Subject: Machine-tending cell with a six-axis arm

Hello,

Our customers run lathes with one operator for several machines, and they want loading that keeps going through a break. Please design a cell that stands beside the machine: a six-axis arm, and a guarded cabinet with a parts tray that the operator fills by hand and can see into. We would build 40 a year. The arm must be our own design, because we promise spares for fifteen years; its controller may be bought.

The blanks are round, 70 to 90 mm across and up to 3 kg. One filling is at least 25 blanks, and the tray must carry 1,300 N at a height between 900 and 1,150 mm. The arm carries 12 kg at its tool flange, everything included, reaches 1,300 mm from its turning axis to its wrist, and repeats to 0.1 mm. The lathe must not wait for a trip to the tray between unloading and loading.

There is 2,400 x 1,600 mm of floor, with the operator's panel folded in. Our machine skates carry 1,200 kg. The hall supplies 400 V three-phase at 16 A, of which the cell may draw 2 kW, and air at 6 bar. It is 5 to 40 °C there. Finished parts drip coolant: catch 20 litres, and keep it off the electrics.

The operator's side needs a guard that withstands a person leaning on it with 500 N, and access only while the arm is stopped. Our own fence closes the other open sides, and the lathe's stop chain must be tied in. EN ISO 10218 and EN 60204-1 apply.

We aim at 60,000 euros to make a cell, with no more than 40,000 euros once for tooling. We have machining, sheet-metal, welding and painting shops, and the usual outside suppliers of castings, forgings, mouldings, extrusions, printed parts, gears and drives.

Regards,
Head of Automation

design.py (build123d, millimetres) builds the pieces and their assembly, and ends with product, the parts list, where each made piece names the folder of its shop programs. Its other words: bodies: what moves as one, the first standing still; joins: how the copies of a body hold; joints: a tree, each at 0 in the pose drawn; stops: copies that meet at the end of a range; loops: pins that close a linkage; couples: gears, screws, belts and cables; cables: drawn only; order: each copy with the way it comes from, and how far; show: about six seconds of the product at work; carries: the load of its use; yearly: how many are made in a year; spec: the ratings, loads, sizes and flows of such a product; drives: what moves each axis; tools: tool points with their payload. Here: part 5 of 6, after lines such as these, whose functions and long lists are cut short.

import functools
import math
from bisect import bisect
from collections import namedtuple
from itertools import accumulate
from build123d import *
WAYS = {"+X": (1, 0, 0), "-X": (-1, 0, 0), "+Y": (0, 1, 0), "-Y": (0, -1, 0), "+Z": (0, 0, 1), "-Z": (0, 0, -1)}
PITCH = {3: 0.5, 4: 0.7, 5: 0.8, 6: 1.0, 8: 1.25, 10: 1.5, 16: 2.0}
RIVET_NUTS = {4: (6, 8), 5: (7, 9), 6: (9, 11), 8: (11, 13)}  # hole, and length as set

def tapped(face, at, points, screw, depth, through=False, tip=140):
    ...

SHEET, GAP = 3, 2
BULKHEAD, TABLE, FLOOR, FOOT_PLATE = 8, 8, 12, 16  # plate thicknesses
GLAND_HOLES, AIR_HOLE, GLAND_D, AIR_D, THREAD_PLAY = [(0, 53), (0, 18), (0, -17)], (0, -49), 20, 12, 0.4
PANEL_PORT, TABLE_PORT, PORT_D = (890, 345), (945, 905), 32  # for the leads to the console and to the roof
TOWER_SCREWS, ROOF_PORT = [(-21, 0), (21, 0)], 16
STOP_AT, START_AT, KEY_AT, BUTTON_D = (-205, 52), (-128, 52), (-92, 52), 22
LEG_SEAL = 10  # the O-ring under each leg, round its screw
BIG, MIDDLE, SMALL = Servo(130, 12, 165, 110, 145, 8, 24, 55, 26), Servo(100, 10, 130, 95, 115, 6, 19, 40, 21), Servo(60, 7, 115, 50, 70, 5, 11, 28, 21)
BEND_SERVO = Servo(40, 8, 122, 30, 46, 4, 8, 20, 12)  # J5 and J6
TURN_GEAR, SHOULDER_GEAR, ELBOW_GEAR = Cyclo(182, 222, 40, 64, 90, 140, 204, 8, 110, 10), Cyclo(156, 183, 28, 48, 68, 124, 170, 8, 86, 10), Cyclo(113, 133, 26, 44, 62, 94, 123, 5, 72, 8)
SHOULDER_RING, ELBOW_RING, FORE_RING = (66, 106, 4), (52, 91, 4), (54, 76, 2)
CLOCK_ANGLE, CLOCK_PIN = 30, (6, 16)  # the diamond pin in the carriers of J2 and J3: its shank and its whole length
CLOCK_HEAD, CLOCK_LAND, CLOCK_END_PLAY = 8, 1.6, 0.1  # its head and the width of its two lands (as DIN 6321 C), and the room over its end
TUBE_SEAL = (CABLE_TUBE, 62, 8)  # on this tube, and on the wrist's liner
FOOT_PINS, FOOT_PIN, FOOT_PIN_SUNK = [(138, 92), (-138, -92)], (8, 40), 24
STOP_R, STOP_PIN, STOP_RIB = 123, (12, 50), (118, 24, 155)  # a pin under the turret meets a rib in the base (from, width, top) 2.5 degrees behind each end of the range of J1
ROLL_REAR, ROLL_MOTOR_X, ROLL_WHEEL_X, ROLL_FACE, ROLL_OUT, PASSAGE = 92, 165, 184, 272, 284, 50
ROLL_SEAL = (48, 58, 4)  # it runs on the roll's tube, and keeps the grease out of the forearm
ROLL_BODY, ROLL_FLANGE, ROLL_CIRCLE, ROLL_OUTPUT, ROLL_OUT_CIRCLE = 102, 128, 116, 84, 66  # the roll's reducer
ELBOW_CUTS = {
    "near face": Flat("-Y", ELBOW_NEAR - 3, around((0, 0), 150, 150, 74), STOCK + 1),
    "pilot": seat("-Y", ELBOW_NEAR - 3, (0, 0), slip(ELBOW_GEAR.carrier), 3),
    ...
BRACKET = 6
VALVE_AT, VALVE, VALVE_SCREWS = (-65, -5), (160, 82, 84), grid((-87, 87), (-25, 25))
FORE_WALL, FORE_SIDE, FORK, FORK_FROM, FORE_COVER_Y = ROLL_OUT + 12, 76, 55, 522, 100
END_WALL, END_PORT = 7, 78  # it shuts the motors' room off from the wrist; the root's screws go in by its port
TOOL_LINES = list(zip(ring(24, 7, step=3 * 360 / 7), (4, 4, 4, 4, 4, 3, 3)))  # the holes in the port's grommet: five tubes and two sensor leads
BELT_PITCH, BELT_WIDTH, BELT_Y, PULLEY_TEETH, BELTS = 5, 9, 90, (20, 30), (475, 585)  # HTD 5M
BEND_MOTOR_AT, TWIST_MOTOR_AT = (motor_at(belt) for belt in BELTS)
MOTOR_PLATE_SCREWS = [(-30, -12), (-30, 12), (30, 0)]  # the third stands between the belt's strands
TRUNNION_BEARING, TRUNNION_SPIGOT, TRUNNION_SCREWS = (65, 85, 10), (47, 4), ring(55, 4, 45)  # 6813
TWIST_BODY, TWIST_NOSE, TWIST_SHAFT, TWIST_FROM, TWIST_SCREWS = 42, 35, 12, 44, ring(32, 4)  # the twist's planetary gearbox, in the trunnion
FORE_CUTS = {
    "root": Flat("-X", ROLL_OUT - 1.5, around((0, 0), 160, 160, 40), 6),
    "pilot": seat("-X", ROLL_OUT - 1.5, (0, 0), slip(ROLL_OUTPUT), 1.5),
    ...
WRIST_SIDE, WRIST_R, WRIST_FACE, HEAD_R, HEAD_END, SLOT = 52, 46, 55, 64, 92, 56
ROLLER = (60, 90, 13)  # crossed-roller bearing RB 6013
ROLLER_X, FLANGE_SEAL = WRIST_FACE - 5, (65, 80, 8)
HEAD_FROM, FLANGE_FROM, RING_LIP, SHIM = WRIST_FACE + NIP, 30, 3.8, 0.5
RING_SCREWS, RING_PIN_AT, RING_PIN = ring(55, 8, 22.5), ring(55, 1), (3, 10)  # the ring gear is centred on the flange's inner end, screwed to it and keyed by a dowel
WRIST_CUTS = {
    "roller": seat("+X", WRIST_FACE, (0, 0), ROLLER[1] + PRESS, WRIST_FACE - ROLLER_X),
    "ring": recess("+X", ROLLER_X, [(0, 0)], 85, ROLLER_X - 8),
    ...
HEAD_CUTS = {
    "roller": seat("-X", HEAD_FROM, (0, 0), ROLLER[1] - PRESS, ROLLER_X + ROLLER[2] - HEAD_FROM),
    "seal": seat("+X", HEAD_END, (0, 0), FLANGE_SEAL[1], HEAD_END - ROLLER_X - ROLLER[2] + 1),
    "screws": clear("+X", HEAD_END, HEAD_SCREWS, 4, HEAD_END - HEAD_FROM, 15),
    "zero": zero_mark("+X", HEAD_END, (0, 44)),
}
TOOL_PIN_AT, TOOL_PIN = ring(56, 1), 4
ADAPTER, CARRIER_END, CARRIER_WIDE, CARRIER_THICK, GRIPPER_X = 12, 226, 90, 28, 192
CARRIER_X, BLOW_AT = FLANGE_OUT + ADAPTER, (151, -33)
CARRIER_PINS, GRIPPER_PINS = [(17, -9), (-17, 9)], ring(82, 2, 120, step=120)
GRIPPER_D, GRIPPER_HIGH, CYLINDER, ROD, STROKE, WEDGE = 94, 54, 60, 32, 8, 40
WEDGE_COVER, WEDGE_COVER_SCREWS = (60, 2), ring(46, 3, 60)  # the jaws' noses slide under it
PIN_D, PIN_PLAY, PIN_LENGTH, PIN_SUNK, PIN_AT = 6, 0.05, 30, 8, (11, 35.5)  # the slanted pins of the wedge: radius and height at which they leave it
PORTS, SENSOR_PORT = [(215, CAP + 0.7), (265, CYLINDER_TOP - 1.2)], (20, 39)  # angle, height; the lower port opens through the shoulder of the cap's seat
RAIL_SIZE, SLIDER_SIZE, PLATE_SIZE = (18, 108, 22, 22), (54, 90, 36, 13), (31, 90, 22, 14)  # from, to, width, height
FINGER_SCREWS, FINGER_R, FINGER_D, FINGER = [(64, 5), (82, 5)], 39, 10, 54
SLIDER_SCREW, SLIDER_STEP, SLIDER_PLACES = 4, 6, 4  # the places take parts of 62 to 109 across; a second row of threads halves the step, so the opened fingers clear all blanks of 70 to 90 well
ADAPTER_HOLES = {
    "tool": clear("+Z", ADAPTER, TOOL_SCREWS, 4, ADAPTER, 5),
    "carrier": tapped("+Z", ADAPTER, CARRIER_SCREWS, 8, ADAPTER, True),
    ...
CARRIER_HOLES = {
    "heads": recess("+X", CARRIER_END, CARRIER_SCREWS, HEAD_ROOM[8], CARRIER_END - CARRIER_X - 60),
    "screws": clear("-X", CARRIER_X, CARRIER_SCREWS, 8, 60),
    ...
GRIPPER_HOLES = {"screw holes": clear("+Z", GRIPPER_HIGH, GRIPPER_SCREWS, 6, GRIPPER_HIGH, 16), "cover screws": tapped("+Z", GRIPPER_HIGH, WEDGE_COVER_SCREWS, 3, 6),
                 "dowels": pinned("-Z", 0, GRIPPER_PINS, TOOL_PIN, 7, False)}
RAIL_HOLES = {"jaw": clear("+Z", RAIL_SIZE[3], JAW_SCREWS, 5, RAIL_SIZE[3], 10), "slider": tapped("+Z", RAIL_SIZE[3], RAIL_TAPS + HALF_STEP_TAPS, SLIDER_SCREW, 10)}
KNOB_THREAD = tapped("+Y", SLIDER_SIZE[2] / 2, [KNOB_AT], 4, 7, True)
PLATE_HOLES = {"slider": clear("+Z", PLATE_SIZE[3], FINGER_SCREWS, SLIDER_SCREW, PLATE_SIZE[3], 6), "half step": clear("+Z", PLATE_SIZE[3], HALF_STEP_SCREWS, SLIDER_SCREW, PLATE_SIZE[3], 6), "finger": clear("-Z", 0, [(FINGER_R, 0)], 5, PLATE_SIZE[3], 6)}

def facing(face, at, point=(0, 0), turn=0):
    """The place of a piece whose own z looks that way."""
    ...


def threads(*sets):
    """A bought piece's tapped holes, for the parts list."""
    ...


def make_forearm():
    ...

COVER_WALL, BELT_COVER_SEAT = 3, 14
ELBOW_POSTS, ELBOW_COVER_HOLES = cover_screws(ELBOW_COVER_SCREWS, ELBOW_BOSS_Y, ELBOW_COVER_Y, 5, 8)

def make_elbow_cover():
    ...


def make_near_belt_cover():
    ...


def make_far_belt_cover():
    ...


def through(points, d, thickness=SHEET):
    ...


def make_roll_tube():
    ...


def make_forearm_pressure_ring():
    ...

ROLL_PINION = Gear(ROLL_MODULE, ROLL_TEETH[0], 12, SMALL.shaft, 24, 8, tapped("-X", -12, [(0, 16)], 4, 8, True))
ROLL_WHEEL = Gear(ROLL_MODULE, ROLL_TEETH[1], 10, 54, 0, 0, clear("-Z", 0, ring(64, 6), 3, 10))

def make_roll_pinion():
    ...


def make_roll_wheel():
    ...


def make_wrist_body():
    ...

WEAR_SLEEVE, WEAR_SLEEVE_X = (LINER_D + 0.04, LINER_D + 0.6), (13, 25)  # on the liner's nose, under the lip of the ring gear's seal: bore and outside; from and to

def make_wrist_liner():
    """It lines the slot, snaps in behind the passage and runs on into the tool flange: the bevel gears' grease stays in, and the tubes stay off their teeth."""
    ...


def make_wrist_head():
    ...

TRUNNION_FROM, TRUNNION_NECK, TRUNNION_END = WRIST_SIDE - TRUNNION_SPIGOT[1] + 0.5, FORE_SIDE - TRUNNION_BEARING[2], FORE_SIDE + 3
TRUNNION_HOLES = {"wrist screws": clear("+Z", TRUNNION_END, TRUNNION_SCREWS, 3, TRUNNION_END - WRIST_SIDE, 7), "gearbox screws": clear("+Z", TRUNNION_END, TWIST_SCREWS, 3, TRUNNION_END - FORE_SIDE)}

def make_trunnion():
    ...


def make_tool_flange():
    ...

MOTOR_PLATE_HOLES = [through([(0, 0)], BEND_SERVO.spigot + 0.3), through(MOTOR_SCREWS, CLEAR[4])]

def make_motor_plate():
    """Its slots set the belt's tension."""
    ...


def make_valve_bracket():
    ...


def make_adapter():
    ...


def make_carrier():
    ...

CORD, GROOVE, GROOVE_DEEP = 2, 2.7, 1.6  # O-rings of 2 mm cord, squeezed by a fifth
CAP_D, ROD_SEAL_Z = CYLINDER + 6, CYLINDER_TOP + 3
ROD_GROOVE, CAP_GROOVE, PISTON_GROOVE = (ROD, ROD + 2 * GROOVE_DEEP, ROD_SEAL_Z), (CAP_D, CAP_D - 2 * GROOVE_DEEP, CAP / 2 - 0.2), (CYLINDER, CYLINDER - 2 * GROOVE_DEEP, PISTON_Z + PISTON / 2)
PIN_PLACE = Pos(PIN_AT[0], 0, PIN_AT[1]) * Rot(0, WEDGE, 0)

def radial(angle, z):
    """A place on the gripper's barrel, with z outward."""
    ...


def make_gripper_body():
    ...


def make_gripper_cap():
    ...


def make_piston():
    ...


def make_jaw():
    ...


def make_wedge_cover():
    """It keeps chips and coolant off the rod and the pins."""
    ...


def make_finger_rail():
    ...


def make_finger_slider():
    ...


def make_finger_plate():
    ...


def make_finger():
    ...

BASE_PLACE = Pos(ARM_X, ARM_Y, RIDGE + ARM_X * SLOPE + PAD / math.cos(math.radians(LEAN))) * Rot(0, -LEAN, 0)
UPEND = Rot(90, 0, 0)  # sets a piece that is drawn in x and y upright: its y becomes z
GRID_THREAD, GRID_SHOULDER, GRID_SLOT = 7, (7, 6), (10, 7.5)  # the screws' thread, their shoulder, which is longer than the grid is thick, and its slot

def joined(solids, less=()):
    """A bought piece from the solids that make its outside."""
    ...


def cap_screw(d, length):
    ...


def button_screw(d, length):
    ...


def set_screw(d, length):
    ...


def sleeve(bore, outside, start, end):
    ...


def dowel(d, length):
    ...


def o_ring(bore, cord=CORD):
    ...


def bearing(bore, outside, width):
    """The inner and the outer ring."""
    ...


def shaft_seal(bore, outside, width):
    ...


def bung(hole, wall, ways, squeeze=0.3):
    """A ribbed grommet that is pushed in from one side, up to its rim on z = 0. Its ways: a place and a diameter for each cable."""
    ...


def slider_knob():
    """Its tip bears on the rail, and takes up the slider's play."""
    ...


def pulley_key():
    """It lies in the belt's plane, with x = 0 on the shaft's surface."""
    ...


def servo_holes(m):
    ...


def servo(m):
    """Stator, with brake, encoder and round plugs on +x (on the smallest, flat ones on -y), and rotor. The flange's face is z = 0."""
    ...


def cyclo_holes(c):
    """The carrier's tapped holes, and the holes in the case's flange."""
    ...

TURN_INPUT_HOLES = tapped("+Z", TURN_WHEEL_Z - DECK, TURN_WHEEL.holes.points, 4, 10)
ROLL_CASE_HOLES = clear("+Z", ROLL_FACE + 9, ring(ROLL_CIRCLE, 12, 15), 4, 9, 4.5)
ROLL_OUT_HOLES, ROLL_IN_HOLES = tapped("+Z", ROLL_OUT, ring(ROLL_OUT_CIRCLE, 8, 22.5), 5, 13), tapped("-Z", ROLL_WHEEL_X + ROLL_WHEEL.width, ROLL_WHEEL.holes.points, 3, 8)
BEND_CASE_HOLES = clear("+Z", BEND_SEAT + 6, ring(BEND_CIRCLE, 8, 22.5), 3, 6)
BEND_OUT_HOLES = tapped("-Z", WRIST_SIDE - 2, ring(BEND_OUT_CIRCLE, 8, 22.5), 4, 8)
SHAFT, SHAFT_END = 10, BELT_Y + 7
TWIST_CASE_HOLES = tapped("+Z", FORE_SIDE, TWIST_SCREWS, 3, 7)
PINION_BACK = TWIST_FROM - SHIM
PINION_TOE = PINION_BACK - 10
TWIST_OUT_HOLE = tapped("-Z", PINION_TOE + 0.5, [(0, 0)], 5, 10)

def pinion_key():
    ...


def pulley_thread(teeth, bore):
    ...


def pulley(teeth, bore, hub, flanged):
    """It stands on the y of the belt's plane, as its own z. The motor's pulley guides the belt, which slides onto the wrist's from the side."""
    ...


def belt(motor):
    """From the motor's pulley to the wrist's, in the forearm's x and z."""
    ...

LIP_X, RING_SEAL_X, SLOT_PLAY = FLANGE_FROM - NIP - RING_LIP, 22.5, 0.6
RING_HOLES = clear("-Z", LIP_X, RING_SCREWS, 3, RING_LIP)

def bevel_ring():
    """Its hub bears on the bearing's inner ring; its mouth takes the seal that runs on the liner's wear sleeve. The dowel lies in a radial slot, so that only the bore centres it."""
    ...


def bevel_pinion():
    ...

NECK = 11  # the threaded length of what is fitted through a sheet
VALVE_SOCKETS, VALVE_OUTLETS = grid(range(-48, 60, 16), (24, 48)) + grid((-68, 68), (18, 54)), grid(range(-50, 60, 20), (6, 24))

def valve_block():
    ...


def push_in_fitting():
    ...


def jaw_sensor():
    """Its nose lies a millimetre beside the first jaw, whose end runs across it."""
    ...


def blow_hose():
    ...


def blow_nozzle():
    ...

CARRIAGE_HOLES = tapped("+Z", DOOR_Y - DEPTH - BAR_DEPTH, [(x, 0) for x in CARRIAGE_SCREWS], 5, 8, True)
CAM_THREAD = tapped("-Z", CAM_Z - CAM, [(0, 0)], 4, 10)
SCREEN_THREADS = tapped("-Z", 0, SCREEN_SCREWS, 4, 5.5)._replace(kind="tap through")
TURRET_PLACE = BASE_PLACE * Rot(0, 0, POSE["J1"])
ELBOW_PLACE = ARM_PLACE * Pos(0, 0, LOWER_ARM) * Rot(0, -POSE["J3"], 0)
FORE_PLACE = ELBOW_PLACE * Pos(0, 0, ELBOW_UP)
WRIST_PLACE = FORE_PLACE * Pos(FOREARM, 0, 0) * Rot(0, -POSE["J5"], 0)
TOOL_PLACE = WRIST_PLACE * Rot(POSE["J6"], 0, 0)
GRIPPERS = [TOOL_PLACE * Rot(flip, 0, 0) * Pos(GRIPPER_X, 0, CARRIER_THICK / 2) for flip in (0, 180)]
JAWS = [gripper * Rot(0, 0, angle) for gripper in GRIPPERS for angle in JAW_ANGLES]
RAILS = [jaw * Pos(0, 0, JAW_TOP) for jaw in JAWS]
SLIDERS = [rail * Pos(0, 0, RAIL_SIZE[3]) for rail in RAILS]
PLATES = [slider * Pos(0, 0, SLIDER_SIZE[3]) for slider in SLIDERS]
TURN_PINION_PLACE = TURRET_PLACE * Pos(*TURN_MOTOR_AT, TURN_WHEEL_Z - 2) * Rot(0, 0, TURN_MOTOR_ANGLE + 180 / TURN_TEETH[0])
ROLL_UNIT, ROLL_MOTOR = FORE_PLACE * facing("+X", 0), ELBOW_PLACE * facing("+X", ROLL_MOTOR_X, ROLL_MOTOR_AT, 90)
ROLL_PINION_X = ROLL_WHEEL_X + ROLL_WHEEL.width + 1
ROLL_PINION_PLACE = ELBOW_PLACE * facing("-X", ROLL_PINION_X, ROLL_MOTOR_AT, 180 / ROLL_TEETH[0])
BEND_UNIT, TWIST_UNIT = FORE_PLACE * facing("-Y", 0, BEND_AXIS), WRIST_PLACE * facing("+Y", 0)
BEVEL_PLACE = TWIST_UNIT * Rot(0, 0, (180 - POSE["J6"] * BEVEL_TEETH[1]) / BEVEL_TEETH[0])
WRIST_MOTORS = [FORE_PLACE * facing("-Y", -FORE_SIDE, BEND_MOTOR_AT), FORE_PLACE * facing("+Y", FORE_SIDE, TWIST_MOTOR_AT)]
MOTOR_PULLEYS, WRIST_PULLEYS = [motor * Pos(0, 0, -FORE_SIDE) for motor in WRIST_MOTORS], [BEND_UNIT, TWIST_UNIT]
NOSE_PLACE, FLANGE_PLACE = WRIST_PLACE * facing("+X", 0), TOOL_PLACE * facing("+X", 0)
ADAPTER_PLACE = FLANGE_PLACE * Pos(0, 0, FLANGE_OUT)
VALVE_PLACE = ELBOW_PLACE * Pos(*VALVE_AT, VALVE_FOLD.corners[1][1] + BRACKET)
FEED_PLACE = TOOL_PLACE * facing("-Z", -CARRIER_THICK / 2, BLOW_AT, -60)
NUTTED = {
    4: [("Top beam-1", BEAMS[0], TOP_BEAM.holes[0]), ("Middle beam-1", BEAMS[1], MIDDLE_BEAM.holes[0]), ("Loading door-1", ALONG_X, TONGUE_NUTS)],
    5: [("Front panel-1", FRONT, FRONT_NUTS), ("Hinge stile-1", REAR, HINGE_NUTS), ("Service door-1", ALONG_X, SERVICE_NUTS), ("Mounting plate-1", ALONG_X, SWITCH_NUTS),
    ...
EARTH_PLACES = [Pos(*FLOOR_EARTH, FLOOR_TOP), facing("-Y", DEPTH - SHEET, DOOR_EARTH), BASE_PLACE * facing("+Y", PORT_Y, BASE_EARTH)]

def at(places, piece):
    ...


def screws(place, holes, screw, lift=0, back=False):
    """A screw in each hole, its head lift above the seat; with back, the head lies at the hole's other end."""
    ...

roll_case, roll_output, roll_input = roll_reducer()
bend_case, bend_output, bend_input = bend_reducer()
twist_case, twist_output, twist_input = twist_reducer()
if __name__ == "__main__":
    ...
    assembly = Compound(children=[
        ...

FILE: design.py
        ROLL_UNIT * Pos(0, 0, ROLL_FACE - 8) * o_ring(ROLL_BODY - 3),  # Roll O-ring-1
        *screws(ROLL_UNIT, ROLL_CASE_HOLES, cap_screw(4, 12)),  # Roll case screw
        ROLL_UNIT * roll_input,  # Roll input-1
        ROLL_UNIT * Pos(0, 0, ROLL_WHEEL_X) * make_roll_wheel(),  # Roll wheel-1
        *screws(ROLL_UNIT * Pos(0, 0, ROLL_WHEEL_X), ROLL_WHEEL.holes, cap_screw(3, 16)),  # Roll wheel screw
        ROLL_UNIT * Pos(0, 0, ROLL_REAR) * make_roll_tube(),  # Roll tube-1
        ROLL_MOTOR * servo(SMALL)[0],  # Roll stator-1
        ROLL_PINION_PLACE * Pos(0, 0, ROLL_PINION_X - ROLL_MOTOR_X) * Rot(180, 0, 0) * servo(SMALL)[1],  # Roll rotor-1
        ROLL_PINION_PLACE * make_roll_pinion(),  # Roll pinion-1
        *screws(ROLL_PINION_PLACE, ROLL_PINION.holes, set_screw(4, 6), -0.5),  # Roll set screw
        *screws(ELBOW_PLACE, ELBOW_CUTS["roll screws"], cap_screw(5, 16), SMALL.flange),  # Roll motor screw
        ELBOW_PLACE * make_elbow_cover(),  # Elbow cover-1
        *screws(ELBOW_PLACE, ELBOW_COVER_HOLES, cap_screw(5, 16)),  # Elbow cover screw
        ELBOW_PLACE * UPEND * make_valve_bracket(),  # Valve bracket-1
        *screws(ELBOW_PLACE, ELBOW_CUTS["bracket screws"], cap_screw(6, 16), BRACKET),  # Bracket screw
        VALVE_PLACE * valve_block(),  # Valve block-1
        *at([VALVE_PLACE * facing("-Y", -VALVE[1] / 2, p) for p in VALVE_SOCKETS], sleeve(5, 10, 0, 4)),  # Sensor socket
        *screws(VALVE_PLACE, through(VALVE_SCREWS, 5, 6), cap_screw(5, 12)),  # Valve screw
        ROLL_UNIT * roll_output,  # Roll output-1
        FORE_PLACE * make_forearm(),  # Forearm-1
        ROLL_UNIT * Pos(0, 0, ROLL_OUT + ROLL_SEAL[2]) * Rot(180, 0, 0) * shaft_seal(*ROLL_SEAL),  # Roll seal-1
        ROLL_UNIT * Pos(0, 0, FORE_WALL) * make_forearm_pressure_ring(),  # Forearm pressure ring-1
        *screws(FORE_PLACE, FORE_CUTS["root screws"], cap_screw(5, 25), -FORE_RING[2], back=True),  # Forearm screw
        ROLL_UNIT * Pos(0, 0, FORK_FROM) * bung(END_PORT, END_WALL, TOOL_LINES, 1.7),  # Forearm grommet-1
        BEND_UNIT * bend_case,  # Bend case-1
        *screws(BEND_UNIT, BEND_CASE_HOLES, cap_screw(3, 16)),  # Bend case screw
        BEND_UNIT * bend_input,  # Bend input-1
        WRIST_MOTORS[0] * servo(BEND_SERVO)[0],  # Bend stator-1
        WRIST_MOTORS[0] * servo(BEND_SERVO)[1],  # Bend rotor-1
        WRIST_MOTORS[1] * Rot(0, 0, 180) * servo(BEND_SERVO)[0],  # Twist stator-1
        WRIST_MOTORS[1] * servo(BEND_SERVO)[1],  # Twist rotor-1
        *at(WRIST_MOTORS, make_motor_plate()),  # Motor plate
        *screws(WRIST_MOTORS, MOTOR_PLATE_HOLES[1], cap_screw(4, 8)),  # Wrist motor screw
        *screws(WRIST_MOTORS, through(MOTOR_PLATE_SCREWS, 4), cap_screw(4, 10)),  # Motor plate screw
        *at([p * Pos(d / 2, 0, 0) for places, d in ((MOTOR_PULLEYS, BEND_SERVO.shaft), (WRIST_PULLEYS, SHAFT)) for p in places], joined([pulley_key()])),  # Pulley key
        *at(MOTOR_PULLEYS, pulley(PULLEY_TEETH[0], BEND_SERVO.shaft, BELT_Y - 8, True)),  # Motor pulley
        *at(WRIST_PULLEYS, pulley(PULLEY_TEETH[1], SHAFT, TRUNNION_END, False)),  # Wrist pulley
        *at([p * facing("-X", 0.5 - BEND_SERVO.shaft / 2 - 8, (0, BELT_Y)) for p in MOTOR_PULLEYS], set_screw(3, 8)),  # Pulley set screw
        *at([p * facing("-X", 0.5 - SHAFT / 2 - 8, (0, BELT_Y)) for p in WRIST_PULLEYS], set_screw(3, 8)),  # Pulley set screw

        FORE_PLACE * facing("-Y", BELT_WIDTH / 2 - BELT_Y) * belt(BEND_MOTOR_AT),  # Bend belt-1
        FORE_PLACE * facing("-Y", BELT_WIDTH / 2 + BELT_Y) * belt(TWIST_MOTOR_AT),  # Twist belt-1
        FORE_PLACE * make_near_belt_cover(),  # Near belt cover-1
        FORE_PLACE * make_far_belt_cover(),  # Far belt cover-1
        *screws(FORE_PLACE, FORE_CUTS["near cover screws"], cap_screw(4, 20), BELT_COVER_SEAT),  # Belt cover screw
        *screws(FORE_PLACE, FORE_CUTS["far cover screws"], cap_screw(4, 20), BELT_COVER_SEAT),  # Belt cover screw
        WRIST_PLACE * facing("-Y", 0) * bend_output,  # Bend output-1
        WRIST_PLACE * make_wrist_body(),  # Wrist body-1
        *screws(WRIST_PLACE, WRIST_CUTS["output screws"], cap_screw(4, 12), back=True),  # Wrist screw
        WRIST_PLACE * make_wrist_liner(),  # Wrist liner-1
        NOSE_PLACE * sleeve(*WEAR_SLEEVE, *WEAR_SLEEVE_X),  # Wear sleeve-1
        TWIST_UNIT * make_trunnion(),  # Trunnion-1
        *screws(TWIST_UNIT, TRUNNION_HOLES["wrist screws"], cap_screw(3, 25)),  # Trunnion screw
        TWIST_UNIT * Pos(0, 0, TRUNNION_NECK) * bearing(*TRUNNION_BEARING)[0],  # Trunnion inner ring-1
        TWIST_UNIT * Pos(0, 0, TRUNNION_NECK) * bearing(*TRUNNION_BEARING)[1],  # Trunnion outer ring-1
        TWIST_UNIT * twist_case,  # Twist case-1
        *screws(TWIST_UNIT, TRUNNION_HOLES["gearbox screws"], cap_screw(3, 8)),  # Twist case screw
        TWIST_UNIT * twist_input,  # Twist input-1
        BEVEL_PLACE * twist_output,  # Twist output-1
        BEVEL_PLACE * sleeve(TWIST_SHAFT + 0.1, 18, PINION_BACK, TWIST_FROM),  # Pinion shim-1
        BEVEL_PLACE * joined([pinion_key()]),  # Pinion key-1
        BEVEL_PLACE * bevel_pinion(),  # Bevel pinion-1
        BEVEL_PLACE * sleeve(5.3, 15, PINION_TOE - 1.5, PINION_TOE),  # Pinion washer-1
        BEVEL_PLACE * facing("-Z", PINION_TOE - 1.5) * button_screw(5, 10),  # Pinion screw-1
        WRIST_PLACE * make_wrist_head(),  # Wrist head-1
        *screws(WRIST_PLACE, HEAD_CUTS["screws"], cap_screw(4, 30)),  # Head screw
        NOSE_PLACE * Pos(0, 0, ROLLER_X) * bearing(*ROLLER)[0],  # Roller inner ring-1
        NOSE_PLACE * Pos(0, 0, ROLLER_X) * bearing(*ROLLER)[1],  # Roller outer ring-1
        NOSE_PLACE * Pos(0, 0, HEAD_END) * Rot(180, 0, 0) * shaft_seal(*FLANGE_SEAL),  # Flange seal-1
        FLANGE_PLACE * make_tool_flange(),  # Tool flange-1
        FLANGE_PLACE * bevel_ring(),  # Bevel ring-1
        FLANGE_PLACE * sleeve(ROLLER[0] + 0.1, 68, ROLLER_X - SHIM, ROLLER_X),  # Ring shim-1
        FLANGE_PLACE * Pos(*RING_PIN_AT[0], LIP_X) * dowel(*RING_PIN),  # Ring dowel-1
        *screws(FLANGE_PLACE, RING_HOLES, cap_screw(3, 10)),  # Ring screw
        FLANGE_PLACE * Pos(0, 0, RING_SEAL_X) * Rot(180, 0, 0) * shaft_seal(*TUBE_SEAL),  # Tube seal-2
        ADAPTER_PLACE * Pos(*TOOL_PIN_AT[0], -5) * dowel(TOOL_PIN, 16),  # Flange dowel-1
        ADAPTER_PLACE * make_adapter(),  # Adapter-1
        *screws(ADAPTER_PLACE, ADAPTER_HOLES["tool"], cap_screw(4, 12)),  # Adapter screw
        *at([ADAPTER_PLACE * Pos(*p, ADAPTER - 8) for p in CARRIER_PINS], dowel(TOOL_PIN, 16)),  # Carrier dowel
        TOOL_PLACE * make_carrier(),  # Carrier-1
        *screws(TOOL_PLACE, CARRIER_HOLES["screws"], cap_screw(8, 70), back=True),  # Carrier screw
        *at([GRIPPERS[0] * Pos(*p, -20 - CARRIER_THICK / 2) for p in GRIPPER_PINS], dowel(TOOL_PIN, 40)),  # Gripper dowel
        TOOL_PLACE * blow_hose(),  # Blow hose-1
        TOOL_PLACE * blow_nozzle(),  # Blow nozzle-1
        *at(GRIPPERS, make_gripper_body()),  # Gripper body
        *at(GRIPPERS, make_gripper_cap()),  # Gripper cap
        *at(GRIPPERS, make_piston()),  # Piston
        *at([g * Pos(0, 0, ROD_GROOVE[2]) for g in GRIPPERS], o_ring(ROD - 0.5)),  # Rod O-ring
        *at([g * Pos(0, 0, PISTON_GROOVE[2]) for g in GRIPPERS], o_ring(CYLINDER - 3.5)),  # Piston O-ring
        *at([g * Pos(0, 0, CAP_GROOVE[2]) for g in GRIPPERS], o_ring(CAP_D - 3.5)),  # Cap O-ring
        *screws(GRIPPERS, GRIPPER_HOLES["screw holes"], cap_screw(6, 50)),  # Gripper screw
        *at([g * radial(*port) for g in GRIPPERS for port in PORTS] + [FEED_PLACE], push_in_fitting()),  # Air fitting
        *at([g * radial(*SENSOR_PORT) for g in GRIPPERS], jaw_sensor()),  # Jaw sensor
        *at([g * radial(*SENSOR_PORT) * Pos(0, 0, 6) for g in GRIPPERS], cap_screw(3, 12)),  # Sensor screw
        *at(JAWS, make_jaw()),  # Jaw
        *at([jaw * PIN_PLACE * Pos(0, 0, -PIN_SUNK) for jaw in JAWS], dowel(PIN_D, PIN_LENGTH)),  # Wedge pin
        *at([g * Pos(0, 0, GRIPPER_HIGH) for g in GRIPPERS], make_wedge_cover()),  # Wedge cover
        *screws(GRIPPERS, GRIPPER_HOLES["cover screws"], button_screw(3, 6), WEDGE_COVER[1]),  # Wedge cover screw
        *at(RAILS, make_finger_rail()),  # Finger rail
        *screws(RAILS, RAIL_HOLES["jaw"], cap_screw(5, 20)),  # Jaw screw
        *at(SLIDERS, make_finger_slider()),  # Finger slider
        *screws(SLIDERS, KNOB_THREAD, slider_knob()),  # Slider knob
        *at(PLATES, make_finger_plate()),  # Finger plate
        *screws(PLATES, PLATE_HOLES["slider"], cap_screw(SLIDER_SCREW, 30)),  # Slider screw
        *at([p * Pos(FINGER_R, 0, PLATE_SIZE[3]) for p in PLATES], make_finger()),  # Finger
        *screws(PLATES, PLATE_HOLES["finger"], cap_screw(5, 16)),  # Finger screw
    ])


# ---------------------------------------------------------------- parts list, joints and order of assembly


def made(material, finish, **more):
    return {"material": material, "finish": finish, **more}


def bought(name, finish=None, grams=None, **more):
    return {"bought": name, **({"finish": finish} if finish else {}), **({"grams": grams} if grams else {}), **more}


def stud(d, start, end):
    return [{"male": True, "d": d, "pitch": PITCH[d], "from": start, "to": end}]


def fine_thread(d, male=True):
    """The neck of a fitting, or its lock nut."""
    return [{"male": male, "d": d, "pitch": 1.5 if d == GLAND_D else 1, "from": [0, 0, 0 if male else -SHEET], "to": [0, 0, -NECK if male else -SHEET - 5]}]


def each(piece, count=1, first=1):
    return [f"{piece}-{k}" for k in range(first, first + count)]


def point(place, *p):
    return [round(v, 3) for v in (place * Pos(*p)).position]


def way(place, direction):
    v = Vector(WAYS.get(direction, direction)).normalized()
    return [round(c, 6) for c in (place * Pos(v)).position - place.position]


STEEL, ALUMINIUM, CAST_ALLOY, GEAR_STEEL = "mild steel S235", "aluminium 6061-T6", "aluminium A356", "case-hardening steel 16MnCr5"
GREY, BLUE, GUARD_GREY, BLACK = "#dedbd4 paint", "#0646a8 paint", "#b9bbbd paint", "black plastic"
WORLD = Pos()

# The screws of arm and grippers are class 12.9 and set with thread locker. The faces of reducers, motors, lids and covers are closed with liquid gasket, which isn't drawn
# The gear rooms of J1 to J3 each have an inlet and an outlet plug for their grease; those of J4 to J6 are sealed and greased for life
pieces = {
    **{name: made(STEEL, GREY) for name in (
        "Post", "Long rail", "Top rail", "Cross rail", "Floor plate", "Bulkhead", "Front cheek", "Rear cheek", "Pedestal rib", "Arm seat", "Pedestal skin", "Foot plate", "Front strip", "Front panel",
        "Front corner", "End panel", "Hinge stile", "Lock stile", "Rear skirt", "Rear lintel", "Door stop", "Table", "Hood post", "Hood sill", "Hood front", "Hood back", "Hood end", "Roof",
        "Loading door", "Door jamb", "Arm pad", "Plate stay")},
    **{name: made(STEEL, GUARD_GREY) for name in ("Top beam", "Middle beam", "Guard post", "Guard rail", "Upper stile", "Lower stile", "Upper filler", "Lower filler", "Guard lug")},
    **{name: made(STEEL, BLUE) for name in ("Gland plate", "Blank gland plate", "Rear blank", "Service door", "Connector plate", "Turret lid", "Elbow lid")},
    **{name: made(CAST_ALLOY, BLUE) for name in ("Turret", "Elbow housing", "Forearm")},
    "Base": made("cast iron", BLUE), "Lower arm": made("ductile iron", BLUE),
    **{name: made("PA12", BLUE) for name in ("Turret cover", "Elbow cover", "Near belt cover", "Far belt cover", "Conduit clamp")},
    **{name: made(GEAR_STEEL, "steel") for name in ("Turn pinion", "Turn wheel", "Roll pinion", "Roll wheel")},
    **{name: made(ALUMINIUM, "aluminium") for name in ("Adapter", "Carrier", "Finger plate", "Tray leg", "Tray plate", "Gripper cap", "Trunnion", "Roll tube")},
    **{name: made(ALUMINIUM, BLUE) for name in ("Wrist body", "Wrist head")},
    **{name: made(ALUMINIUM, "#161616 anodised aluminium") for name in ("Finger rail", "Finger slider")},
    "Gripper body": made(ALUMINIUM, "#55503f anodised aluminium"), "Piston": made("alloy steel 42CrMo4", "steel"), "Jaw": made("alloy steel 42CrMo4", "blackened steel"),
    "Finger": made("stainless steel 420", "steel"), "Tool flange": made("alloy steel 42CrMo4", "steel"), "Cable tube": made("steel C45", "steel"),
    "Motor plate": made(STEEL, "zinc steel"), "Valve bracket": made(STEEL, "#161616 paint"), "Mounting plate": made("galvanised steel DX51D", "zinc steel"),
    **{name: made("stainless steel 304", "stainless steel") for name in ("Drip pan", "Pan end", "Wedge cover")},
    **{name + " pressure ring": made("steel C45", "blackened steel") for name in ("Shoulder", "Elbow", "Forearm")},
    "Tray grid": made("acetal (POM)", "#1f5c3c plastic"), "Pane": made("PC", "clear"),
    "Wrist liner": made("PA12", BLACK), "Battery board": made("FR4", "green"),
    "Workpiece": bought("blank sawn from tube 64 x 46, 58 long", "#77736a paint", 700, material="steel C45", prop=True),

    **{name: bought("ISO4762 " + size) for name, size in {
        "Controller screw": "M8x16", "Mounting plate screw": "M6x12", "Table screw": "M8x20", "Track screw": "M4x16", "Cam screw": "M4x8", "Panel screw": "M4x8", "Handle screw": "M6x20", "Interlock screw": "M5x16", "Tongue screw": "M4x16",
        "Guard screw": "M6x12", "Fan screw": "M4x45", "Swivel screw": "M8x20", "Connector plate screw": "M5x12", "Socket screw": "M4x8", "Turn carrier screw": "M10x35", "Turn case screw": "M8x40", "Turn wheel screw": "M4x20",
        "Turn motor screw": "M6x20", "Shoulder carrier screw": "M10x45", "Shoulder motor screw": "M8x25", "Elbow case screw": "M5x30", "Elbow carrier screw": "M8x35", "Elbow motor screw": "M6x20",
        "Elbow lid screw": "M4x10", "Roll case screw": "M4x12", "Roll wheel screw": "M3x16", "Roll motor screw": "M5x16", "Bracket screw": "M6x16", "Valve screw": "M5x12", "Forearm screw": "M5x25",
        "Bend case screw": "M3x16", "Wrist motor screw": "M4x8", "Motor plate screw": "M4x10", "Wrist screw": "M4x12", "Trunnion screw": "M3x25", "Head screw": "M4x30", "Adapter screw": "M4x12",
        "Carrier screw": "M8x70", "Gripper screw": "M6x50", "Sensor screw": "M3x12", "Jaw screw": "M5x20", "Slider screw": "M4x30", "Finger screw": "M5x16",
        "Entry screw": "M5x20", "Twist case screw": "M3x8", "Ring screw": "M3x10"}.items()},
    **{name: bought("ISO4762 " + size, BLUE) for name, size in {
        "Turret lid screw": "M4x10", "Turret cover screw": "M5x45", "Shoulder case screw": "M8x60", "Sunk case screw": "M8x45", "Clamp screw": "M6x20", "Elbow cover screw": "M5x16", "Belt cover screw": "M4x20"}.items()},
    **{name: bought("ISO7380 " + size) for name, size in {
        "Gland plate screw": "M5x12", "Rail screw": "M5x10", "Air unit screw": "M5x12", "Hinge screw": "M5x16", "Tray screw": "M8x20", "Sill screw": "M6x12", "Beam screw": "M6x16",
        "Door screw": "M5x8", "Jamb screw": "M5x12", "Tower screw": "M5x12", "Battery screw": "M4x6", "Board screw": "M3x6", "Stay screw": "M6x16", "Pinion screw": "M5x10", "Wedge cover screw": "M3x6"}.items()},
    **{f"Rivet nut M{d}": bought(f"knurled rivet nut M{d}, flush head, for a hole of {hole}", "zinc steel", threads=threads(tapped("+Z", 1.2 * d - length, [(0, 0)], d, 1.2 * d)))
       for d, (hole, length) in RIVET_NUTS.items()},
    "Grid screw": bought(f"slotted shoulder screw DIN 923, M5 x {GRID_SHOULDER[1]}", "blackened steel", threads=stud(5, [0, 0, 0], [0, 0, -GRID_THREAD])),
    "Turn set screw": bought("ISO4026 M5x6"), "Roll set screw": bought("ISO4026 M4x6"),
    "Slider knob": bought("knurled thumb screw M4, head 18", BLACK, 5, threads=stud(4, [0, 0, 0], [0, 0, -6.5])),
    "Pulley key": bought("parallel key DIN 6885 B, 3 x 3 x 12", "steel"), "Pulley set screw": bought("ISO4026 M3x8"),
    "Foot bolt": bought("ISO4017 M16x55"), "Foot washer": bought("ISO7089 M16"), "Foot nut": bought("ISO4032 M16"), "Cam washer": bought("washer 4.3 x 12 x 1", "zinc steel"), "Standoff": bought("STANDOFF M3x10"),
    "Clamp sleeve": bought("collared sleeve 6.4 x 8.5 x 12, collar 11.5", "zinc steel"),
    **{name + " dowel": bought(f"ISO2338 {d}x{length}") for name, (d, length) in {
        "Foot": FOOT_PIN, "Ring": RING_PIN, "Flange": (TOOL_PIN, 16), "Carrier": (TOOL_PIN, 16), "Gripper": (TOOL_PIN, 40)}.items()},
    "Reducer dowel": bought(f"hardened and ground diamond locating pin {CLOCK_HEAD} x {CLOCK_PIN[1]}, shouldered, with a press-in shank of {CLOCK_PIN[0]} m6", "steel", material="bearing steel 100Cr6"),
    **{name + " pin": bought(f"hardened and ground dowel pin, ISO 8734, {d} x {length}", "steel", material="bearing steel 100Cr6") for name, (d, length) in (("Wedge", (PIN_D, PIN_LENGTH)), ("Stop", STOP_PIN))},
    "Pinion shim": bought("shim 12 x 18 x 0.5, DIN 988, chosen to set the backlash", "steel"), "Ring shim": bought("shim 60 x 68 x 0.5, chosen to set the backlash", "steel"),
    "Pinion key": bought("parallel key DIN 6885 B, 4 x 4 x 8", "steel"), "Pinion washer": bought("washer 5.3 x 15 x 1.5", "zinc steel"),
    **{name: bought("ball bearing 6813-2RS, 65 x 85 x 10", "steel", 63) for name in ("Trunnion inner ring", "Trunnion outer ring")},
    **{name: bought("crossed-roller bearing RB 6013, 60 x 90 x 13", "steel", grams) for name, grams in (("Roller inner ring", 90), ("Roller outer ring", 210))},
    **{name: bought(f"ORING {bore:g}x{CORD}") for name, bore in {
        "Turn O-ring": TURN_GEAR.body - 3, "Shoulder O-ring": SHOULDER_GEAR.body - 3, "Elbow O-ring": ELBOW_GEAR.body - 3, "Roll O-ring": ROLL_BODY - 3,
        "Rod O-ring": ROD - 0.5, "Piston O-ring": CYLINDER - 3.5, "Cap O-ring": CAP_D - 3.5, "Leg O-ring": LEG_SEAL}.items()},
    "Tube seal": bought("radial shaft seal 48 x 62 x 8", "black rubber", 18, material="rubber NBR"), "Flange seal": bought("radial shaft seal 65 x 80 x 8", "black rubber", 24, material="rubber NBR"),
    "Wear sleeve": bought("ground stainless wear sleeve for a shaft seal, 48 x 12, wall 0.28", "stainless steel", 4, material="stainless steel 304"),
    "Roll seal": bought("radial shaft seal 48 x 58 x 4", "black rubber", 7, material="rubber NBR"),
    "Table seal": bought("self-adhesive sealing strip 3.6 x 6, oil-proof", "black rubber", material="rubber NBR"),
    **{name + " grommet": bought(f"{kind} for a hole of {d} in {wall} mm", "black rubber", material="rubber " + rubber) for name, kind, d, wall, rubber in (
        ("Bulkhead", "grommet", PORT_D, BULKHEAD, "EPDM"), ("Table", "ribbed sealing grommet with two ways", PORT_D, TABLE, "NBR"), ("Elbow", "slit grommet", PORT_D, SHEET, "EPDM"),
        ("Roof", "ribbed grommet", ROOF_PORT, SHEET, "EPDM"), ("Forearm", "slit ribbed sealing grommet with seven ways", END_PORT, END_WALL, "NBR"))},
    "Harness grommet": bought("split cable entry frame 164 x 80 with four slit grommets and strain relief", BLACK, 150),
    "Lid cap": bought("blanking cap for a cut-out of 18 x 12", "black rubber", material="rubber EPDM"),
    "Motor grommet": bought("slit ribbed cable grommet for a hole of 36", "black rubber", material="rubber EPDM"), "Conduit grommet": bought("ribbed grommet for conduit 34 in a hole of 37", "black rubber", material="rubber EPDM"),
    "Buffer": bought("stop pin 32 x 28, steel in a rubber sleeve, with M10 stud", "#141414 paint", 105, material="steel C45", threads=stud(10, [0, 0, 0], [0, 0, -18])),
    "Grease plug": bought("screw plug M10", BLUE, 12, threads=stud(10, [0, 0, 0], [0, 0, -10])),

    **{f"{joint} {part}": bought(name, finish, grams, **({"threads": threads(servo_holes(BEND_SERVO))} if small and part == "stator" else {}))
       for joint, name, small, weights in (
           ("Turn", "AC servomotor 200 V 1.0 kW 3.2 N m, to 5000 rpm, with 24 V brake and absolute encoder (J1)", False, (4300, 1100)),
           ("Shoulder", "AC servomotor 200 V 2.0 kW 6.4 N m, to 5000 rpm, with 24 V brake and absolute encoder", False, (7600, 2200)),
           ("Elbow", "AC servomotor 200 V 1.0 kW 3.2 N m, to 5000 rpm, with 24 V brake and absolute encoder (J3)", False, (4300, 1100)),
           ("Roll", "AC servomotor 200 V 200 W 0.64 N m, to 6000 rpm, with 24 V brake and absolute encoder", False, (1150, 250)),
           ("Bend", "AC servomotor 200 V 150 W 0.48 N m, to 6000 rpm, with 24 V brake and absolute encoder (J5)", True, (680, 120)),
           ("Twist", "AC servomotor 200 V 150 W 0.48 N m, to 6000 rpm, with 24 V brake and absolute encoder (J6)", True, (680, 120)))
       for part, finish, grams in zip(("stator", "rotor"), ("#121212 paint", "steel"), weights)},
    **{f"{joint} {part}": bought(name, finish, grams, **({"threads": threads(*holes)} if holes else {}))
       for joint, name, parts in (
           ("Turn", "hollow cycloidal reducer 32.54:1, 490 N m, with main bearings and seal",
            (("case", "steel", 7200, ()), ("carrier", "steel", 6400, cyclo_holes(TURN_GEAR)[:1]), ("input", "steel", 900, (TURN_INPUT_HOLES,)))),
           ("Shoulder", "cycloidal reducer 121:1, 600 N m, with main bearings and seal",
            (("case", BLUE, 3700, cyclo_holes(SHOULDER_GEAR)[1:]), ("carrier", "steel", 5000, cyclo_holes(SHOULDER_GEAR)[:1]), ("input", "steel", 500, ()))),
           ("Elbow", "cycloidal reducer 105:1, 245 N m, with main bearings and seal",
            (("case", BLUE, 1500, ()), ("carrier", "steel", 2300, cyclo_holes(ELBOW_GEAR)[:1]), ("input", "steel", 400, ()))),
           ("Roll", "hollow strain wave reducer 30:1, 54 N m, with crossed-roller bearing and seals",
            (("case", BLUE, 1500, ()), ("output", "steel", 700, (ROLL_OUT_HOLES,)), ("input", "steel", 700, (ROLL_IN_HOLES,)))),
           ("Bend", "strain wave reducer 50:1, 26 N m, with crossed-roller bearing and input shaft",
            (("case", "steel", 330, ()), ("output", "steel", 190, (BEND_OUT_HOLES,)), ("input", "steel", 90, ()))),
           ("Twist", "sealed planetary gearbox 42, 10:1, 14 N m, 3 arcmin, with input shaft",
            (("case", "steel", 200, (TWIST_CASE_HOLES,)), ("output", "steel", 60, (TWIST_OUT_HOLE,)), ("input", "steel", 30, ()))))
       for part, finish, grams, holes in parts},
    "Motor pulley": bought("timing pulley HTD 5M, 20 teeth, with flanges, bore 8 with keyway", "steel", 70, threads=threads(pulley_thread(PULLEY_TEETH[0], BEND_SERVO.shaft))),
    "Wrist pulley": bought("timing pulley HTD 5M, 30 teeth, without flanges, bore 10 with keyway", "steel", 135, threads=threads(pulley_thread(PULLEY_TEETH[1], SHAFT))),
    "Bend belt": bought("high-torque timing belt HTD 475-5M-9", "black rubber", 17, material="rubber CR"), "Twist belt": bought("high-torque timing belt HTD 585-5M-9", "black rubber", 21, material="rubber CR"),
    "Bevel pinion": bought("hardened and ground bevel pinion, module 1.5, 20 teeth, bore 12 with keyway", "steel", 35),
    "Bevel ring": bought("hardened and ground bevel ring gear, module 1.5, 54 teeth, bore 60, with bolt flange and dowel slot", "steel", 310),

    "Harness socket": bought("modular heavy-duty connector 24 B, 500 V, 9 contacts of 40 A, 24 of 16 A and earth, keyed, with hood", "#3a3d40 paint", 620),
    "Signal socket": bought("modular heavy-duty connector 10 B, 51 signal contacts, keyed, with hood", "#3a3d40 paint", 360),
    "Drain cock": bought("drain cock M12 x 1 with sealing washer and hose tail", "nickel", 55, threads=fine_thread(AIR_D)),
    "Air union": bought("bulkhead push-in union M12 x 1, 8 mm", "brass", 22, threads=fine_thread(AIR_D)),
    "Encoder battery": bought("lithium battery pack 3.6 V 4 Ah in its holder, with keyed plug", BLACK, 55),
    **{name: bought("valve terminal 24 V 5 W: two bistable 5/2 valves with check valves, blow-off valve, sensor sockets", finish, grams) for name, finish, grams in (("Valve block", "#1d1c1a plastic", 1100), ("Sensor socket", "nickel", 1.5))},
    "Air fitting": bought("swivelling push-in elbow M5, 4 mm", BLACK, 4, threads=stud(5, [0, 0, 0], [0, 0, -4])), "Jaw sensor": bought("inductive position sensor 24 V with two switching points", BLACK, 8),
    "Blow hose": bought("jointed blow-off hose with nozzle", "#12406e plastic", 35, threads=stud(8, [BLOW_AT[0], -CARRIER_WIDE / 2, 0], [BLOW_AT[0], 8 - CARRIER_WIDE / 2, 0])),
    "Blow nozzle": bought("jointed blow-off hose with nozzle", "#f07820 plastic", 3),
    "Levelling foot": bought("levelling foot 76 with M16 stem", "zinc steel", 480, threads=stud(16, [0, 0, 14], [0, 0, 125])),
    "Blind plug": bought("blind plug M20 x 1.5", "white plastic", 6, threads=fine_thread(GLAND_D)), "Supply gland": bought("cable gland M20 x 1.5", "white plastic", 12, threads=fine_thread(GLAND_D)),
    "Air coupling": bought("bulkhead air coupling M12 x 1", "brass", 45, threads=fine_thread(AIR_D)),
    **{name + " nut": bought(f"lock nut M{d} x {1.5 if d == GLAND_D else 1}", "nickel", threads=fine_thread(d, False)) for name, d in (("Gland", GLAND_D), ("Air", AIR_D), ("Drain", AIR_D), ("Button", BUTTON_D))},
    "Arm controller": bought("six-axis robot controller 400 V 1.5 kVA, with amplifiers, safety board, two servo power contactors, brake outputs and fans", "#9a9da0 paint", 70000),
    "Top-hat rail": bought("top-hat rail EN 60715, 35 x 7.5 x 250", "zinc steel", 85),
    **{name: bought("lockable main switch 400 V 32 A, for a hole of 22", finish, grams, threads=fine_thread(BUTTON_D, male))
       for name, finish, grams, male in (("Main switch", "#c9ccce plastic", 190, False), ("Main switch handle", "#c0281e plastic", 60, True))},
    "Filter fan": bought("fan 120 x 38, 24 V 5 W, 130 m3/h, with filter mat and finger guards", BLACK, 320),
    "Earth stud": bought("earthing weld stud M6 x 10, flange 14", "steel", 3, material=STEEL, threads=stud(6, [0, 0, 1], [0, 0, 10])), "Earth nut": bought("ISO4032 M6"),
    "Breaker": bought("circuit breaker 400 V C16, four poles, rail clip", "#c9ccce plastic", 480),
    "Power supply": bought("power supply 400 V to 24 V 10 A, rail clip", "aluminium", 1000), "Safety relay": bought("two-channel safety relay 24 V 2 W, rail clip", "#e8c400 plastic", 190),
    "Interface block": bought("terminal block 24 V, 16 ways, for the machine tool and the fence, rail clip", "#d08020 plastic", 160),
    "Cell controller": bought("programmable controller 24 V 12 W, rail clip", "#3d4a52 plastic", 420),
    "Terminal block": bought("terminal block 24 V and earth, 30 ways, with a 2 A fuse for each branch, rail clip", "#8d9194 plastic", 320),
    "Air unit": bought("air service unit 10 bar: lockable valve, filter-regulator, dump valve 24 V, pressure switch", "#4b5258 plastic", 1300),
    **{name: bought("hinge 72 x 54, with end stop", BLACK, 60) for name in ("Fixed leaf", "Moving leaf")},
    "Lock housing": bought("quarter-turn T-handle lock with detent", "chrome", 45, threads=fine_thread(GLAND_D)),
    "Lock handle": bought("quarter-turn T-handle lock with detent", BLACK, 70, threads=threads(CAM_THREAD)), "Lock cam": bought("flat cam 34 for a square of 8", "zinc steel", 17),
    "Lock keys": bought("quarter-turn T-handle lock with detent", "nickel", 16),
    "Window profile": bought("window clamping profile for 3 and 5 mm, vulcanised ring", "#1c1c1c rubber", 1500, material="rubber EPDM"),
    "Upper mesh": bought("wire mesh 40 x 3, cut to 890 x 955", "zinc steel", 2200, material=STEEL), "Lower mesh": bought("wire mesh 40 x 3, cut to 890 x 865", "zinc steel", 1950, material=STEEL),
    "Door track": bought("linear guide 15 x 1900 with end stop and two carriages on adapter plates", "steel", 2500), "Door carriage": bought("linear guide 15 x 1900 with end stop and two carriages on adapter plates", "steel", 300, threads=threads(CARRIAGE_HOLES)),
    "Door handle": bought("tubular handle 28 x 490", BLACK, 450),
    **{name: bought("guard-locking safety switch 24 V 6 W, 1300 N, two channels, locked by its spring", finish, grams) for name, finish, grams in (("Door interlock", "#2a2a22 plastic", 416), ("Interlock bolt", "steel", 4))},
    "Interlock tongue": bought("coded actuator of the safety switch", "#4a4640 plastic", 60),
    **{name: bought("signal tower 70, 24 V 3 W LED", finish, grams) for name, finish, grams in (
        ("Tower stand", BLACK, 90), ("Tower base", BLACK, 110), ("Green lamp", "#0b7a2a plastic", 80), ("Amber lamp", "#f08a10 plastic", 80), ("Red lamp", "#c0141a plastic", 80), ("Tower cap", BLACK, 20))},
    **{name: bought("support arm system 60 with console and two friction swivels", "#e4e0d8 paint", grams) for name, grams in (("Swivel bracket", 2400), ("Support arm", 7500), ("Console", 7000), ("Console back", 800))},
    **{name: bought("support arm system 60 with console and two friction swivels", "#3c3835 plastic", grams) for name, grams in (("Swivel cap", 12), ("Boom cap", 16), ("Console corner", 7))},
    "Touch panel": bought("touch panel 15 inch, 24 V 40 W", "#15171a plastic", 4800, threads=threads(SCREEN_THREADS)),
    "Emergency stop": bought("emergency stop button 22 mm, 24 V, two contacts", "#d0202a plastic", 70, threads=fine_thread(BUTTON_D)),
    "Start button": bought("lit push button 22 mm, 24 V", "#18b070 plastic", 40, threads=fine_thread(BUTTON_D)), "Mode switch": bought("key switch 22 mm, 24 V", BLACK, 50, threads=fine_thread(BUTTON_D)),
}
for name, piece in pieces.items():
    if "bought" not in piece:
        piece["folder"] = name.lower().replace(" ", "_")

bodies, joins = {"frame": []}, []


def on(body, piece, count=1, first=1):
    """The names of copies that ride on a body."""
    riders = bodies.setdefault(body, [])
    riders += [copy for copy in each(piece, count, first) if copy not in riders]
    return each(piece, count, first)


def put(copies, place=WORLD, direction=None, travel=80):
    copies = [copies] if isinstance(copies, str) else copies
    return {"put": copies, **({"from": way(place, direction), "travel": travel} if direction else {})}


def led_in(copies, place, *moves):
    """Pieces that come round corners: the moves from their place outward."""
    return {"put": copies, "path": [[round(b - a, 3) for a, b in zip(point(place, 0, 0, 0), point(place, *move))] for move in moves]}


def laid_in(copies, how="opened"):
    return {"put": copies, "in_place": how}


def group(name, steps, place, direction, travel):
    return [{"group": name, "steps": steps}, put("@" + name, place, direction, travel)]


def join(kind, piece, *others):
    joins.extend([piece, other, kind] for other in others)


def fixed(piece, count=1, first=1):
    return on("frame", piece, count, first)


def rivet_nuts(*hosts, body="frame"):
    """The steps that set the rivet nuts of these copies."""
    steps = []
    for d, rows in NUTTED.items():
        first = 1
        for host, place, holes in rows:
            if host in hosts:
                nuts = on(body, f"Rivet nut M{d}", len(holes.points), first)
                join("crimp", host, *nuts)
                steps.append(put(nuts, place, holes.face, 20))
            first += len(holes.points)
    return steps


def earth_stud(k, host, body="frame"):
    join("weld", host, f"Earth stud-{k}")
    return [put(on(body, name, 1, k), EARTH_PLACES[k - 1], "+Z", 20) for name in ("Earth stud", "Earth nut")]


def gripper_steps(k, side):
    """One of the two grippers, built aside and screwed to the carrier."""
    place, n, first = GRIPPERS[k], k + 1, 3 * k + 1
    piston = side + " piston"
    inside = [put(on("flange", "Gripper body", 1, n)), laid_in(on("flange", "Rod O-ring", 1, n)),
              *group(piston, [put(on(piston, "Piston", 1, n)), laid_in(on(piston, "Piston O-ring", 1, n))], place, "-Z", 60),
              *group(side + " cap", [put(on("flange", "Gripper cap", 1, n)), laid_in(on("flange", "Cap O-ring", 1, n))], place, "-Z", 20)]
    fingers = []
    for j in range(first, first + 3):
        jaw, at_jaw = f"{side} jaw {j - first + 1}", JAWS[j - 1]
        inside += [put(on(jaw, "Jaw", 1, j), at_jaw, "+X", 60), put(on(piston, "Wedge pin", 1, j), at_jaw * PIN_PLACE, "+Z", 50)]
        join("press", f"Piston-{n}", f"Wedge pin-{j}")
        finger = [put(on(jaw, "Finger plate", 1, j)), put(on(jaw, "Finger", 1, j), place, "+Z", 20), put(on(jaw, "Finger screw", 1, j), place, "-Z", 30)]
        fingers += [put(on(jaw, "Finger rail", 1, j), place, "+Z", 80), put(on(jaw, "Jaw screw", 2, 2 * j - 1), place, "+Z", 80), put(on(jaw, "Finger slider", 1, j), place, "+Z", 90),
                    *group(f"finger {j}", finger, place, "+Z", 90), put(on(jaw, "Slider screw", 2, 2 * j - 1), place, "+Z", 90), put(on(jaw, "Slider knob", 1, j), at_jaw, "+Y", 14)]
    inside += [put(on("flange", "Wedge cover", 1, n), place, "+Z", 20), put(on("flange", "Wedge cover screw", 3, first), place, "+Z", 20)]
    inside += [put(on("flange", "Air fitting", 1, 2 * k + i + 1), place * radial(*port), "+Z", 25) for i, port in enumerate(PORTS)]
    inside += [put(on("flange", name, 1, n), place * radial(*SENSOR_PORT), "+Z", 25) for name in ("Jaw sensor", "Sensor screw")]
    return [*group(side + " gripper", inside, place, "+Z", 80), put(on("flange", "Gripper screw", 3, first), place, "+Z", 70), *fingers]


def wrist_motor_steps(k, joint, rotor):
    place = WRIST_MOTORS[k]
    unit = [put(on("forearm", joint + " stator") + on(rotor, joint + " rotor")), put(on("forearm", "Motor plate", 1, k + 1), place, "+Z", 30), put(on("forearm", "Wrist motor screw", 2, 2 * k + 1), place, "+Z", 30),
            put(on(rotor, "Pulley key", 1, k + 1), place, "+X", 20), put(on(rotor, "Motor pulley", 1, k + 1), place, "+Z", 30), put(on(rotor, "Pulley set screw", 1, k + 1), place, "-X", 40)]
    return [*group(joint.lower() + " motor", unit, place, "+Z", 160), put(on("forearm", "Motor plate screw", 3, 3 * k + 1), place, "+Z", 40)]


frame_steps = [
    put(fixed("Long rail", 2)), put(fixed("Post", 4), WORLD, "+Z", 200), put(fixed("Cross rail", 2), WORLD, "-Z", 100), put(fixed("Floor plate"), WORLD, "+Z", 800),
    put(fixed("Top rail", 2), WORLD, "+Z", 100), put(fixed("Cross rail", 2, 3), WORLD, "+Z", 100), put(fixed("Plate stay"), WORLD, "-X", 40), put(fixed("Foot plate", 2), WORLD, "-Z", 40), put(fixed("Bulkhead"), WORLD, "-X", 40),
    put(fixed("Pedestal rib", 2), WORLD, "-X", 60), put(fixed("Arm seat"), BASE_PLACE, "+Z", 60), put(fixed("Front cheek"), WORLD, "-Y", 40), put(fixed("Rear cheek"), WORLD, "+Y", 40),
    put(fixed("Pedestal skin"), WORLD, (-1, 0, 1), 700), put(fixed("Arm pad"), BASE_PLACE, "+Z", 40), put(fixed("Foot plate", 2, 3), WORLD, "-Z", 100),
    put(fixed("Front strip") + fixed("Front panel") + fixed("Front corner"), WORLD, "-Y", 40), put(fixed("End panel"), WORLD, "+X", 40),
    put(fixed("Hinge stile") + fixed("Rear skirt") + fixed("Rear lintel"), WORLD, "+Y", 40),
    *group("lock stile", [put(fixed("Lock stile")), put(fixed("Door stop"), WORLD, "-Y", 20)], WORLD, "+Y", 60), put(fixed("Foot plate", 1, 5), WORLD, "+Y", 40),
    *earth_stud(1, "Floor plate-1"), *rivet_nuts("Front panel-1", "Hinge stile-1", "Top rail-1", "Top rail-2", "Plate stay-1"), put(fixed("Foot dowel", 2), BASE_PLACE, "+Z", 50),
]
join("weld", "Long rail-1", "Post-1", "Post-3", "Floor plate-1", "Front panel-1")
join("weld", "Long rail-2", "Post-2", "Post-4", "Floor plate-1", "Rear skirt-1")
join("weld", "Top rail-1", "Post-1", "Post-3", "Front panel-1")
join("weld", "Top rail-2", "Post-2", "Post-4", "Rear lintel-1")

for k, posts in enumerate([(1, 2), (3, 4)] * 2):
    join("weld", f"Cross rail-{k + 1}", *(f"Post-{p}" for p in posts))
join("weld", "Post-1", "Bulkhead-1", "Front strip-1")
join("weld", "Post-2", "Bulkhead-1", "Lock stile-1")
join("weld", "Post-3", "Foot plate-1", "Front corner-1", "End panel-1")
join("weld", "Post-4", "Foot plate-2", "Hinge stile-1", "End panel-1")
join("weld", "Bulkhead-1", "Pedestal rib-1", "Pedestal rib-2", "Front cheek-1", "Rear cheek-1")
join("weld", "Arm seat-1", "Pedestal rib-1", "Pedestal rib-2", "Front cheek-1", "Rear cheek-1")
join("weld", "Front cheek-1", "Pedestal skin-1", "Foot plate-3")
join("weld", "Rear cheek-1", "Pedestal skin-1", "Foot plate-4", "Foot plate-5")
join("weld", "Pedestal skin-1", "Foot plate-3", "Foot plate-4", "Arm seat-1", "Arm pad-1")
join("press", "Arm seat-1", *each("Foot dowel", 2))
join("press", "Arm pad-1", *each("Foot dowel", 2))
join("weld", "Cross rail-4", "Plate stay-1")
join("weld", "Lock stile-1", "Door stop-1")

hood_steps = [put(fixed("Hood front")), put(fixed("Hood sill"), WORLD, "+Y", 60), put(["Hood post-1", "Hood post-3"], WORLD, "+Y", 60), put(fixed("Hood end"), WORLD, "+X", 40),
              put(["Hood post-2", "Hood post-4"], WORLD, "+Z", 1100), put(fixed("Hood sill", 1, 2), WORLD, "+Y", 60), put(fixed("Hood back"), WORLD, "+Y", 40), put(fixed("Roof"), WORLD, "+Z", 80),
              *rivet_nuts("Hood back-1", "Roof-1"), put(fixed("Roof grommet", 2), WORLD, "+Z", 20)]
join("weld", "Hood front-1", "Hood sill-1", "Hood post-1", "Hood post-3", "Roof-1")
join("weld", "Hood back-1", "Hood sill-2", "Hood post-2", "Hood post-4", "Roof-1")
join("weld", "Hood end-1", "Hood post-3", "Hood post-4", "Roof-1")
join("press", "Roof-1", *each("Roof grommet", 2))

guard_steps = [put(fixed("Guard post")), put(fixed("Guard rail") + fixed("Middle beam"), WORLD, "+X", 40), put(fixed("Top beam"), WORLD, "+Z", 40),
               put(fixed("Upper stile") + fixed("Lower stile"), WORLD, "+Y", 50), put(fixed("Upper mesh") + fixed("Lower mesh"), WORLD, "-Y", 40), put(fixed("Upper filler") + fixed("Lower filler"), WORLD, "+Y", 40),
               put(fixed("Guard lug", 2), WORLD, "+Y", 40), *rivet_nuts("Top beam-1", "Middle beam-1")]
join("weld", "Guard post-1", "Guard rail-1", "Middle beam-1", "Top beam-1", "Upper mesh-1", "Lower mesh-1", *each("Guard lug", 2))
join("weld", "Upper stile-1", "Middle beam-1", "Top beam-1", "Upper mesh-1", "Upper filler-1")
join("weld", "Lower stile-1", "Middle beam-1", "Guard rail-1", "Lower mesh-1", "Lower filler-1")


def glazing(k, body, direction):
    """The rubber profile is laid round the opening, and the pane is pressed into its groove; the profile's filler strip is drawn as part of it"""
    return [laid_in(on(body, "Window profile", 1, k), "wound"), put(on(body, "Pane", 1, k), WORLD, direction, 40)]


turn_drive = [put(on("frame", "Turn carrier") + on("turret", "Turn case") + on("turn wheel", "Turn input")), laid_in(on("turret", "Turn O-ring")),
              put(on("turn wheel", "Turn wheel"), BASE_PLACE, "+Z", 30), put(on("turn wheel", "Turn wheel screw", 6), BASE_PLACE, "+Z", 30)]
turret_steps = [put(on("turret", "Turret")), put(on("turret", "Tube seal") + on("turret", "Stop pin"), BASE_PLACE, "-Z", 70), *group("turn reducer", turn_drive, BASE_PLACE, "-Z", 70), put(on("turret", "Turn case screw", 12), BASE_PLACE, "-Z", 60)]
port_steps = [put(fixed("Connector plate")), *earth_stud(3, "Connector plate-1"), put(fixed("Standoff", 4), BASE_PLACE, "+Y", 20), put(fixed("Battery board") + fixed("Encoder battery"), BASE_PLACE, "-Y", 30),
              put(fixed("Board screw", 4) + fixed("Battery screw", 2), BASE_PLACE, "-Y", 30), put(fixed("Harness socket") + fixed("Signal socket"), BASE_PLACE, "+Y", 30), put(fixed("Socket screw", 8), BASE_PLACE, "+Y", 90),
              put(fixed("Air union"), BASE_PLACE, "+Y", 30), put(fixed("Air nut", 1, 2), BASE_PLACE, "-Y", 30)]
turn_motor = [put(on("turret", "Turn stator") + on("turn rotor", "Turn rotor")), put(on("turn rotor", "Turn pinion"), BASE_PLACE, "-Z", 40), put(on("turn rotor", "Turn set screw"), TURN_PINION_PLACE, "-X", 60)]
roll_drive = [put(on("elbow", "Roll case") + on("forearm", "Roll output") + on("roll wheel", "Roll input")), laid_in(on("elbow", "Roll O-ring")),
              put(on("roll wheel", "Roll wheel"), FORE_PLACE, "-X", 30), put(on("roll wheel", "Roll wheel screw", 6), FORE_PLACE, "-X", 30)]
roll_motor = [put(on("elbow", "Roll stator") + on("roll rotor", "Roll rotor")), put(on("roll rotor", "Roll pinion"), FORE_PLACE, "+X", 30), put(on("roll rotor", "Roll set screw"), ROLL_PINION_PLACE, "-X", 40)]
twist_drive = [put(on("wrist", "Twist case") + on("bevel pinion", "Twist output") + on("twist input", "Twist input")),
               put(on("bevel pinion", "Pinion shim"), FORE_PLACE, "-Y", 20), put(on("bevel pinion", "Pinion key"), BEVEL_PLACE, "+X", 20),
               *(put(on("bevel pinion", name), FORE_PLACE, "-Y", 20) for name in ("Bevel pinion", "Pinion washer", "Pinion screw"))]
trunnion_steps = [put(on("wrist", "Trunnion")), *group("twist gearbox", twist_drive, FORE_PLACE, "-Y", 60), put(on("wrist", "Twist case screw", 4), FORE_PLACE, "+Y", 30)]
head_steps = [put(on("wrist", "Wrist head")), put(on("flange", "Roller inner ring") + on("wrist", "Roller outer ring"), WRIST_PLACE, "-X", 30), put(on("wrist", "Flange seal"), WRIST_PLACE, "+X", 20),
              put(on("flange", "Tool flange"), WRIST_PLACE, "+X", 80), put(on("flange", "Ring shim") + on("flange", "Ring dowel"), WRIST_PLACE, "-X", 30), put(on("flange", "Bevel ring"), WRIST_PLACE, "-X", 40),
              put(on("flange", "Ring screw", 8), WRIST_PLACE, "-X", 30), put(on("flange", "Tube seal", 1, 2), WRIST_PLACE, "-X", 20)]
arm_steps = [
    put(fixed("Base")), put(fixed("Cable tube"), BASE_PLACE, "-Z", 220), *group("turret", turret_steps, BASE_PLACE, "+Z", 150), put(fixed("Turn carrier screw", 9), BASE_PLACE, "-Z", 100),
    *group("connector plate", port_steps, BASE_PLACE, "+Y", 40), put(fixed("Connector plate screw", 6), BASE_PLACE, "+Y", 30),
    *group("turn motor", turn_motor, BASE_PLACE, "+Z", 380), put(on("turret", "Turn motor screw", 4), BASE_PLACE, "+Z", 360),
    put(on("turret", "Buffer"), TURRET_PLACE, "-Y", 90), put(on("turret", "Grease plug", 1, 3) + on("turret", "Motor grommet"), TURRET_PLACE, "+Y", 60),
    put(on("turret", "Grease plug", 2, 4) + on("turret", "Reducer dowel"), TURRET_PLACE, "-Y", 40), put(on("turret", "Grease plug", 1, 6), TURRET_PLACE, "+Z", 40),
    *group("shoulder reducer", [put(on("turret", "Shoulder carrier") + on("lower arm", "Shoulder case") + on("shoulder rotor", "Shoulder input")), laid_in(on("lower arm", "Shoulder O-ring"))], TURRET_PLACE, "-Y", 200),
    put(on("turret", "Shoulder pressure ring"), TURRET_PLACE, "+Y", 100), put(on("turret", "Shoulder carrier screw", 9), TURRET_PLACE, "+Y", 140),
    put(on("turret", "Shoulder stator") + on("shoulder rotor", "Shoulder rotor"), TURRET_PLACE, "+Y", 160), put(on("turret", "Shoulder motor screw", 4), TURRET_PLACE, "+Y", 200),
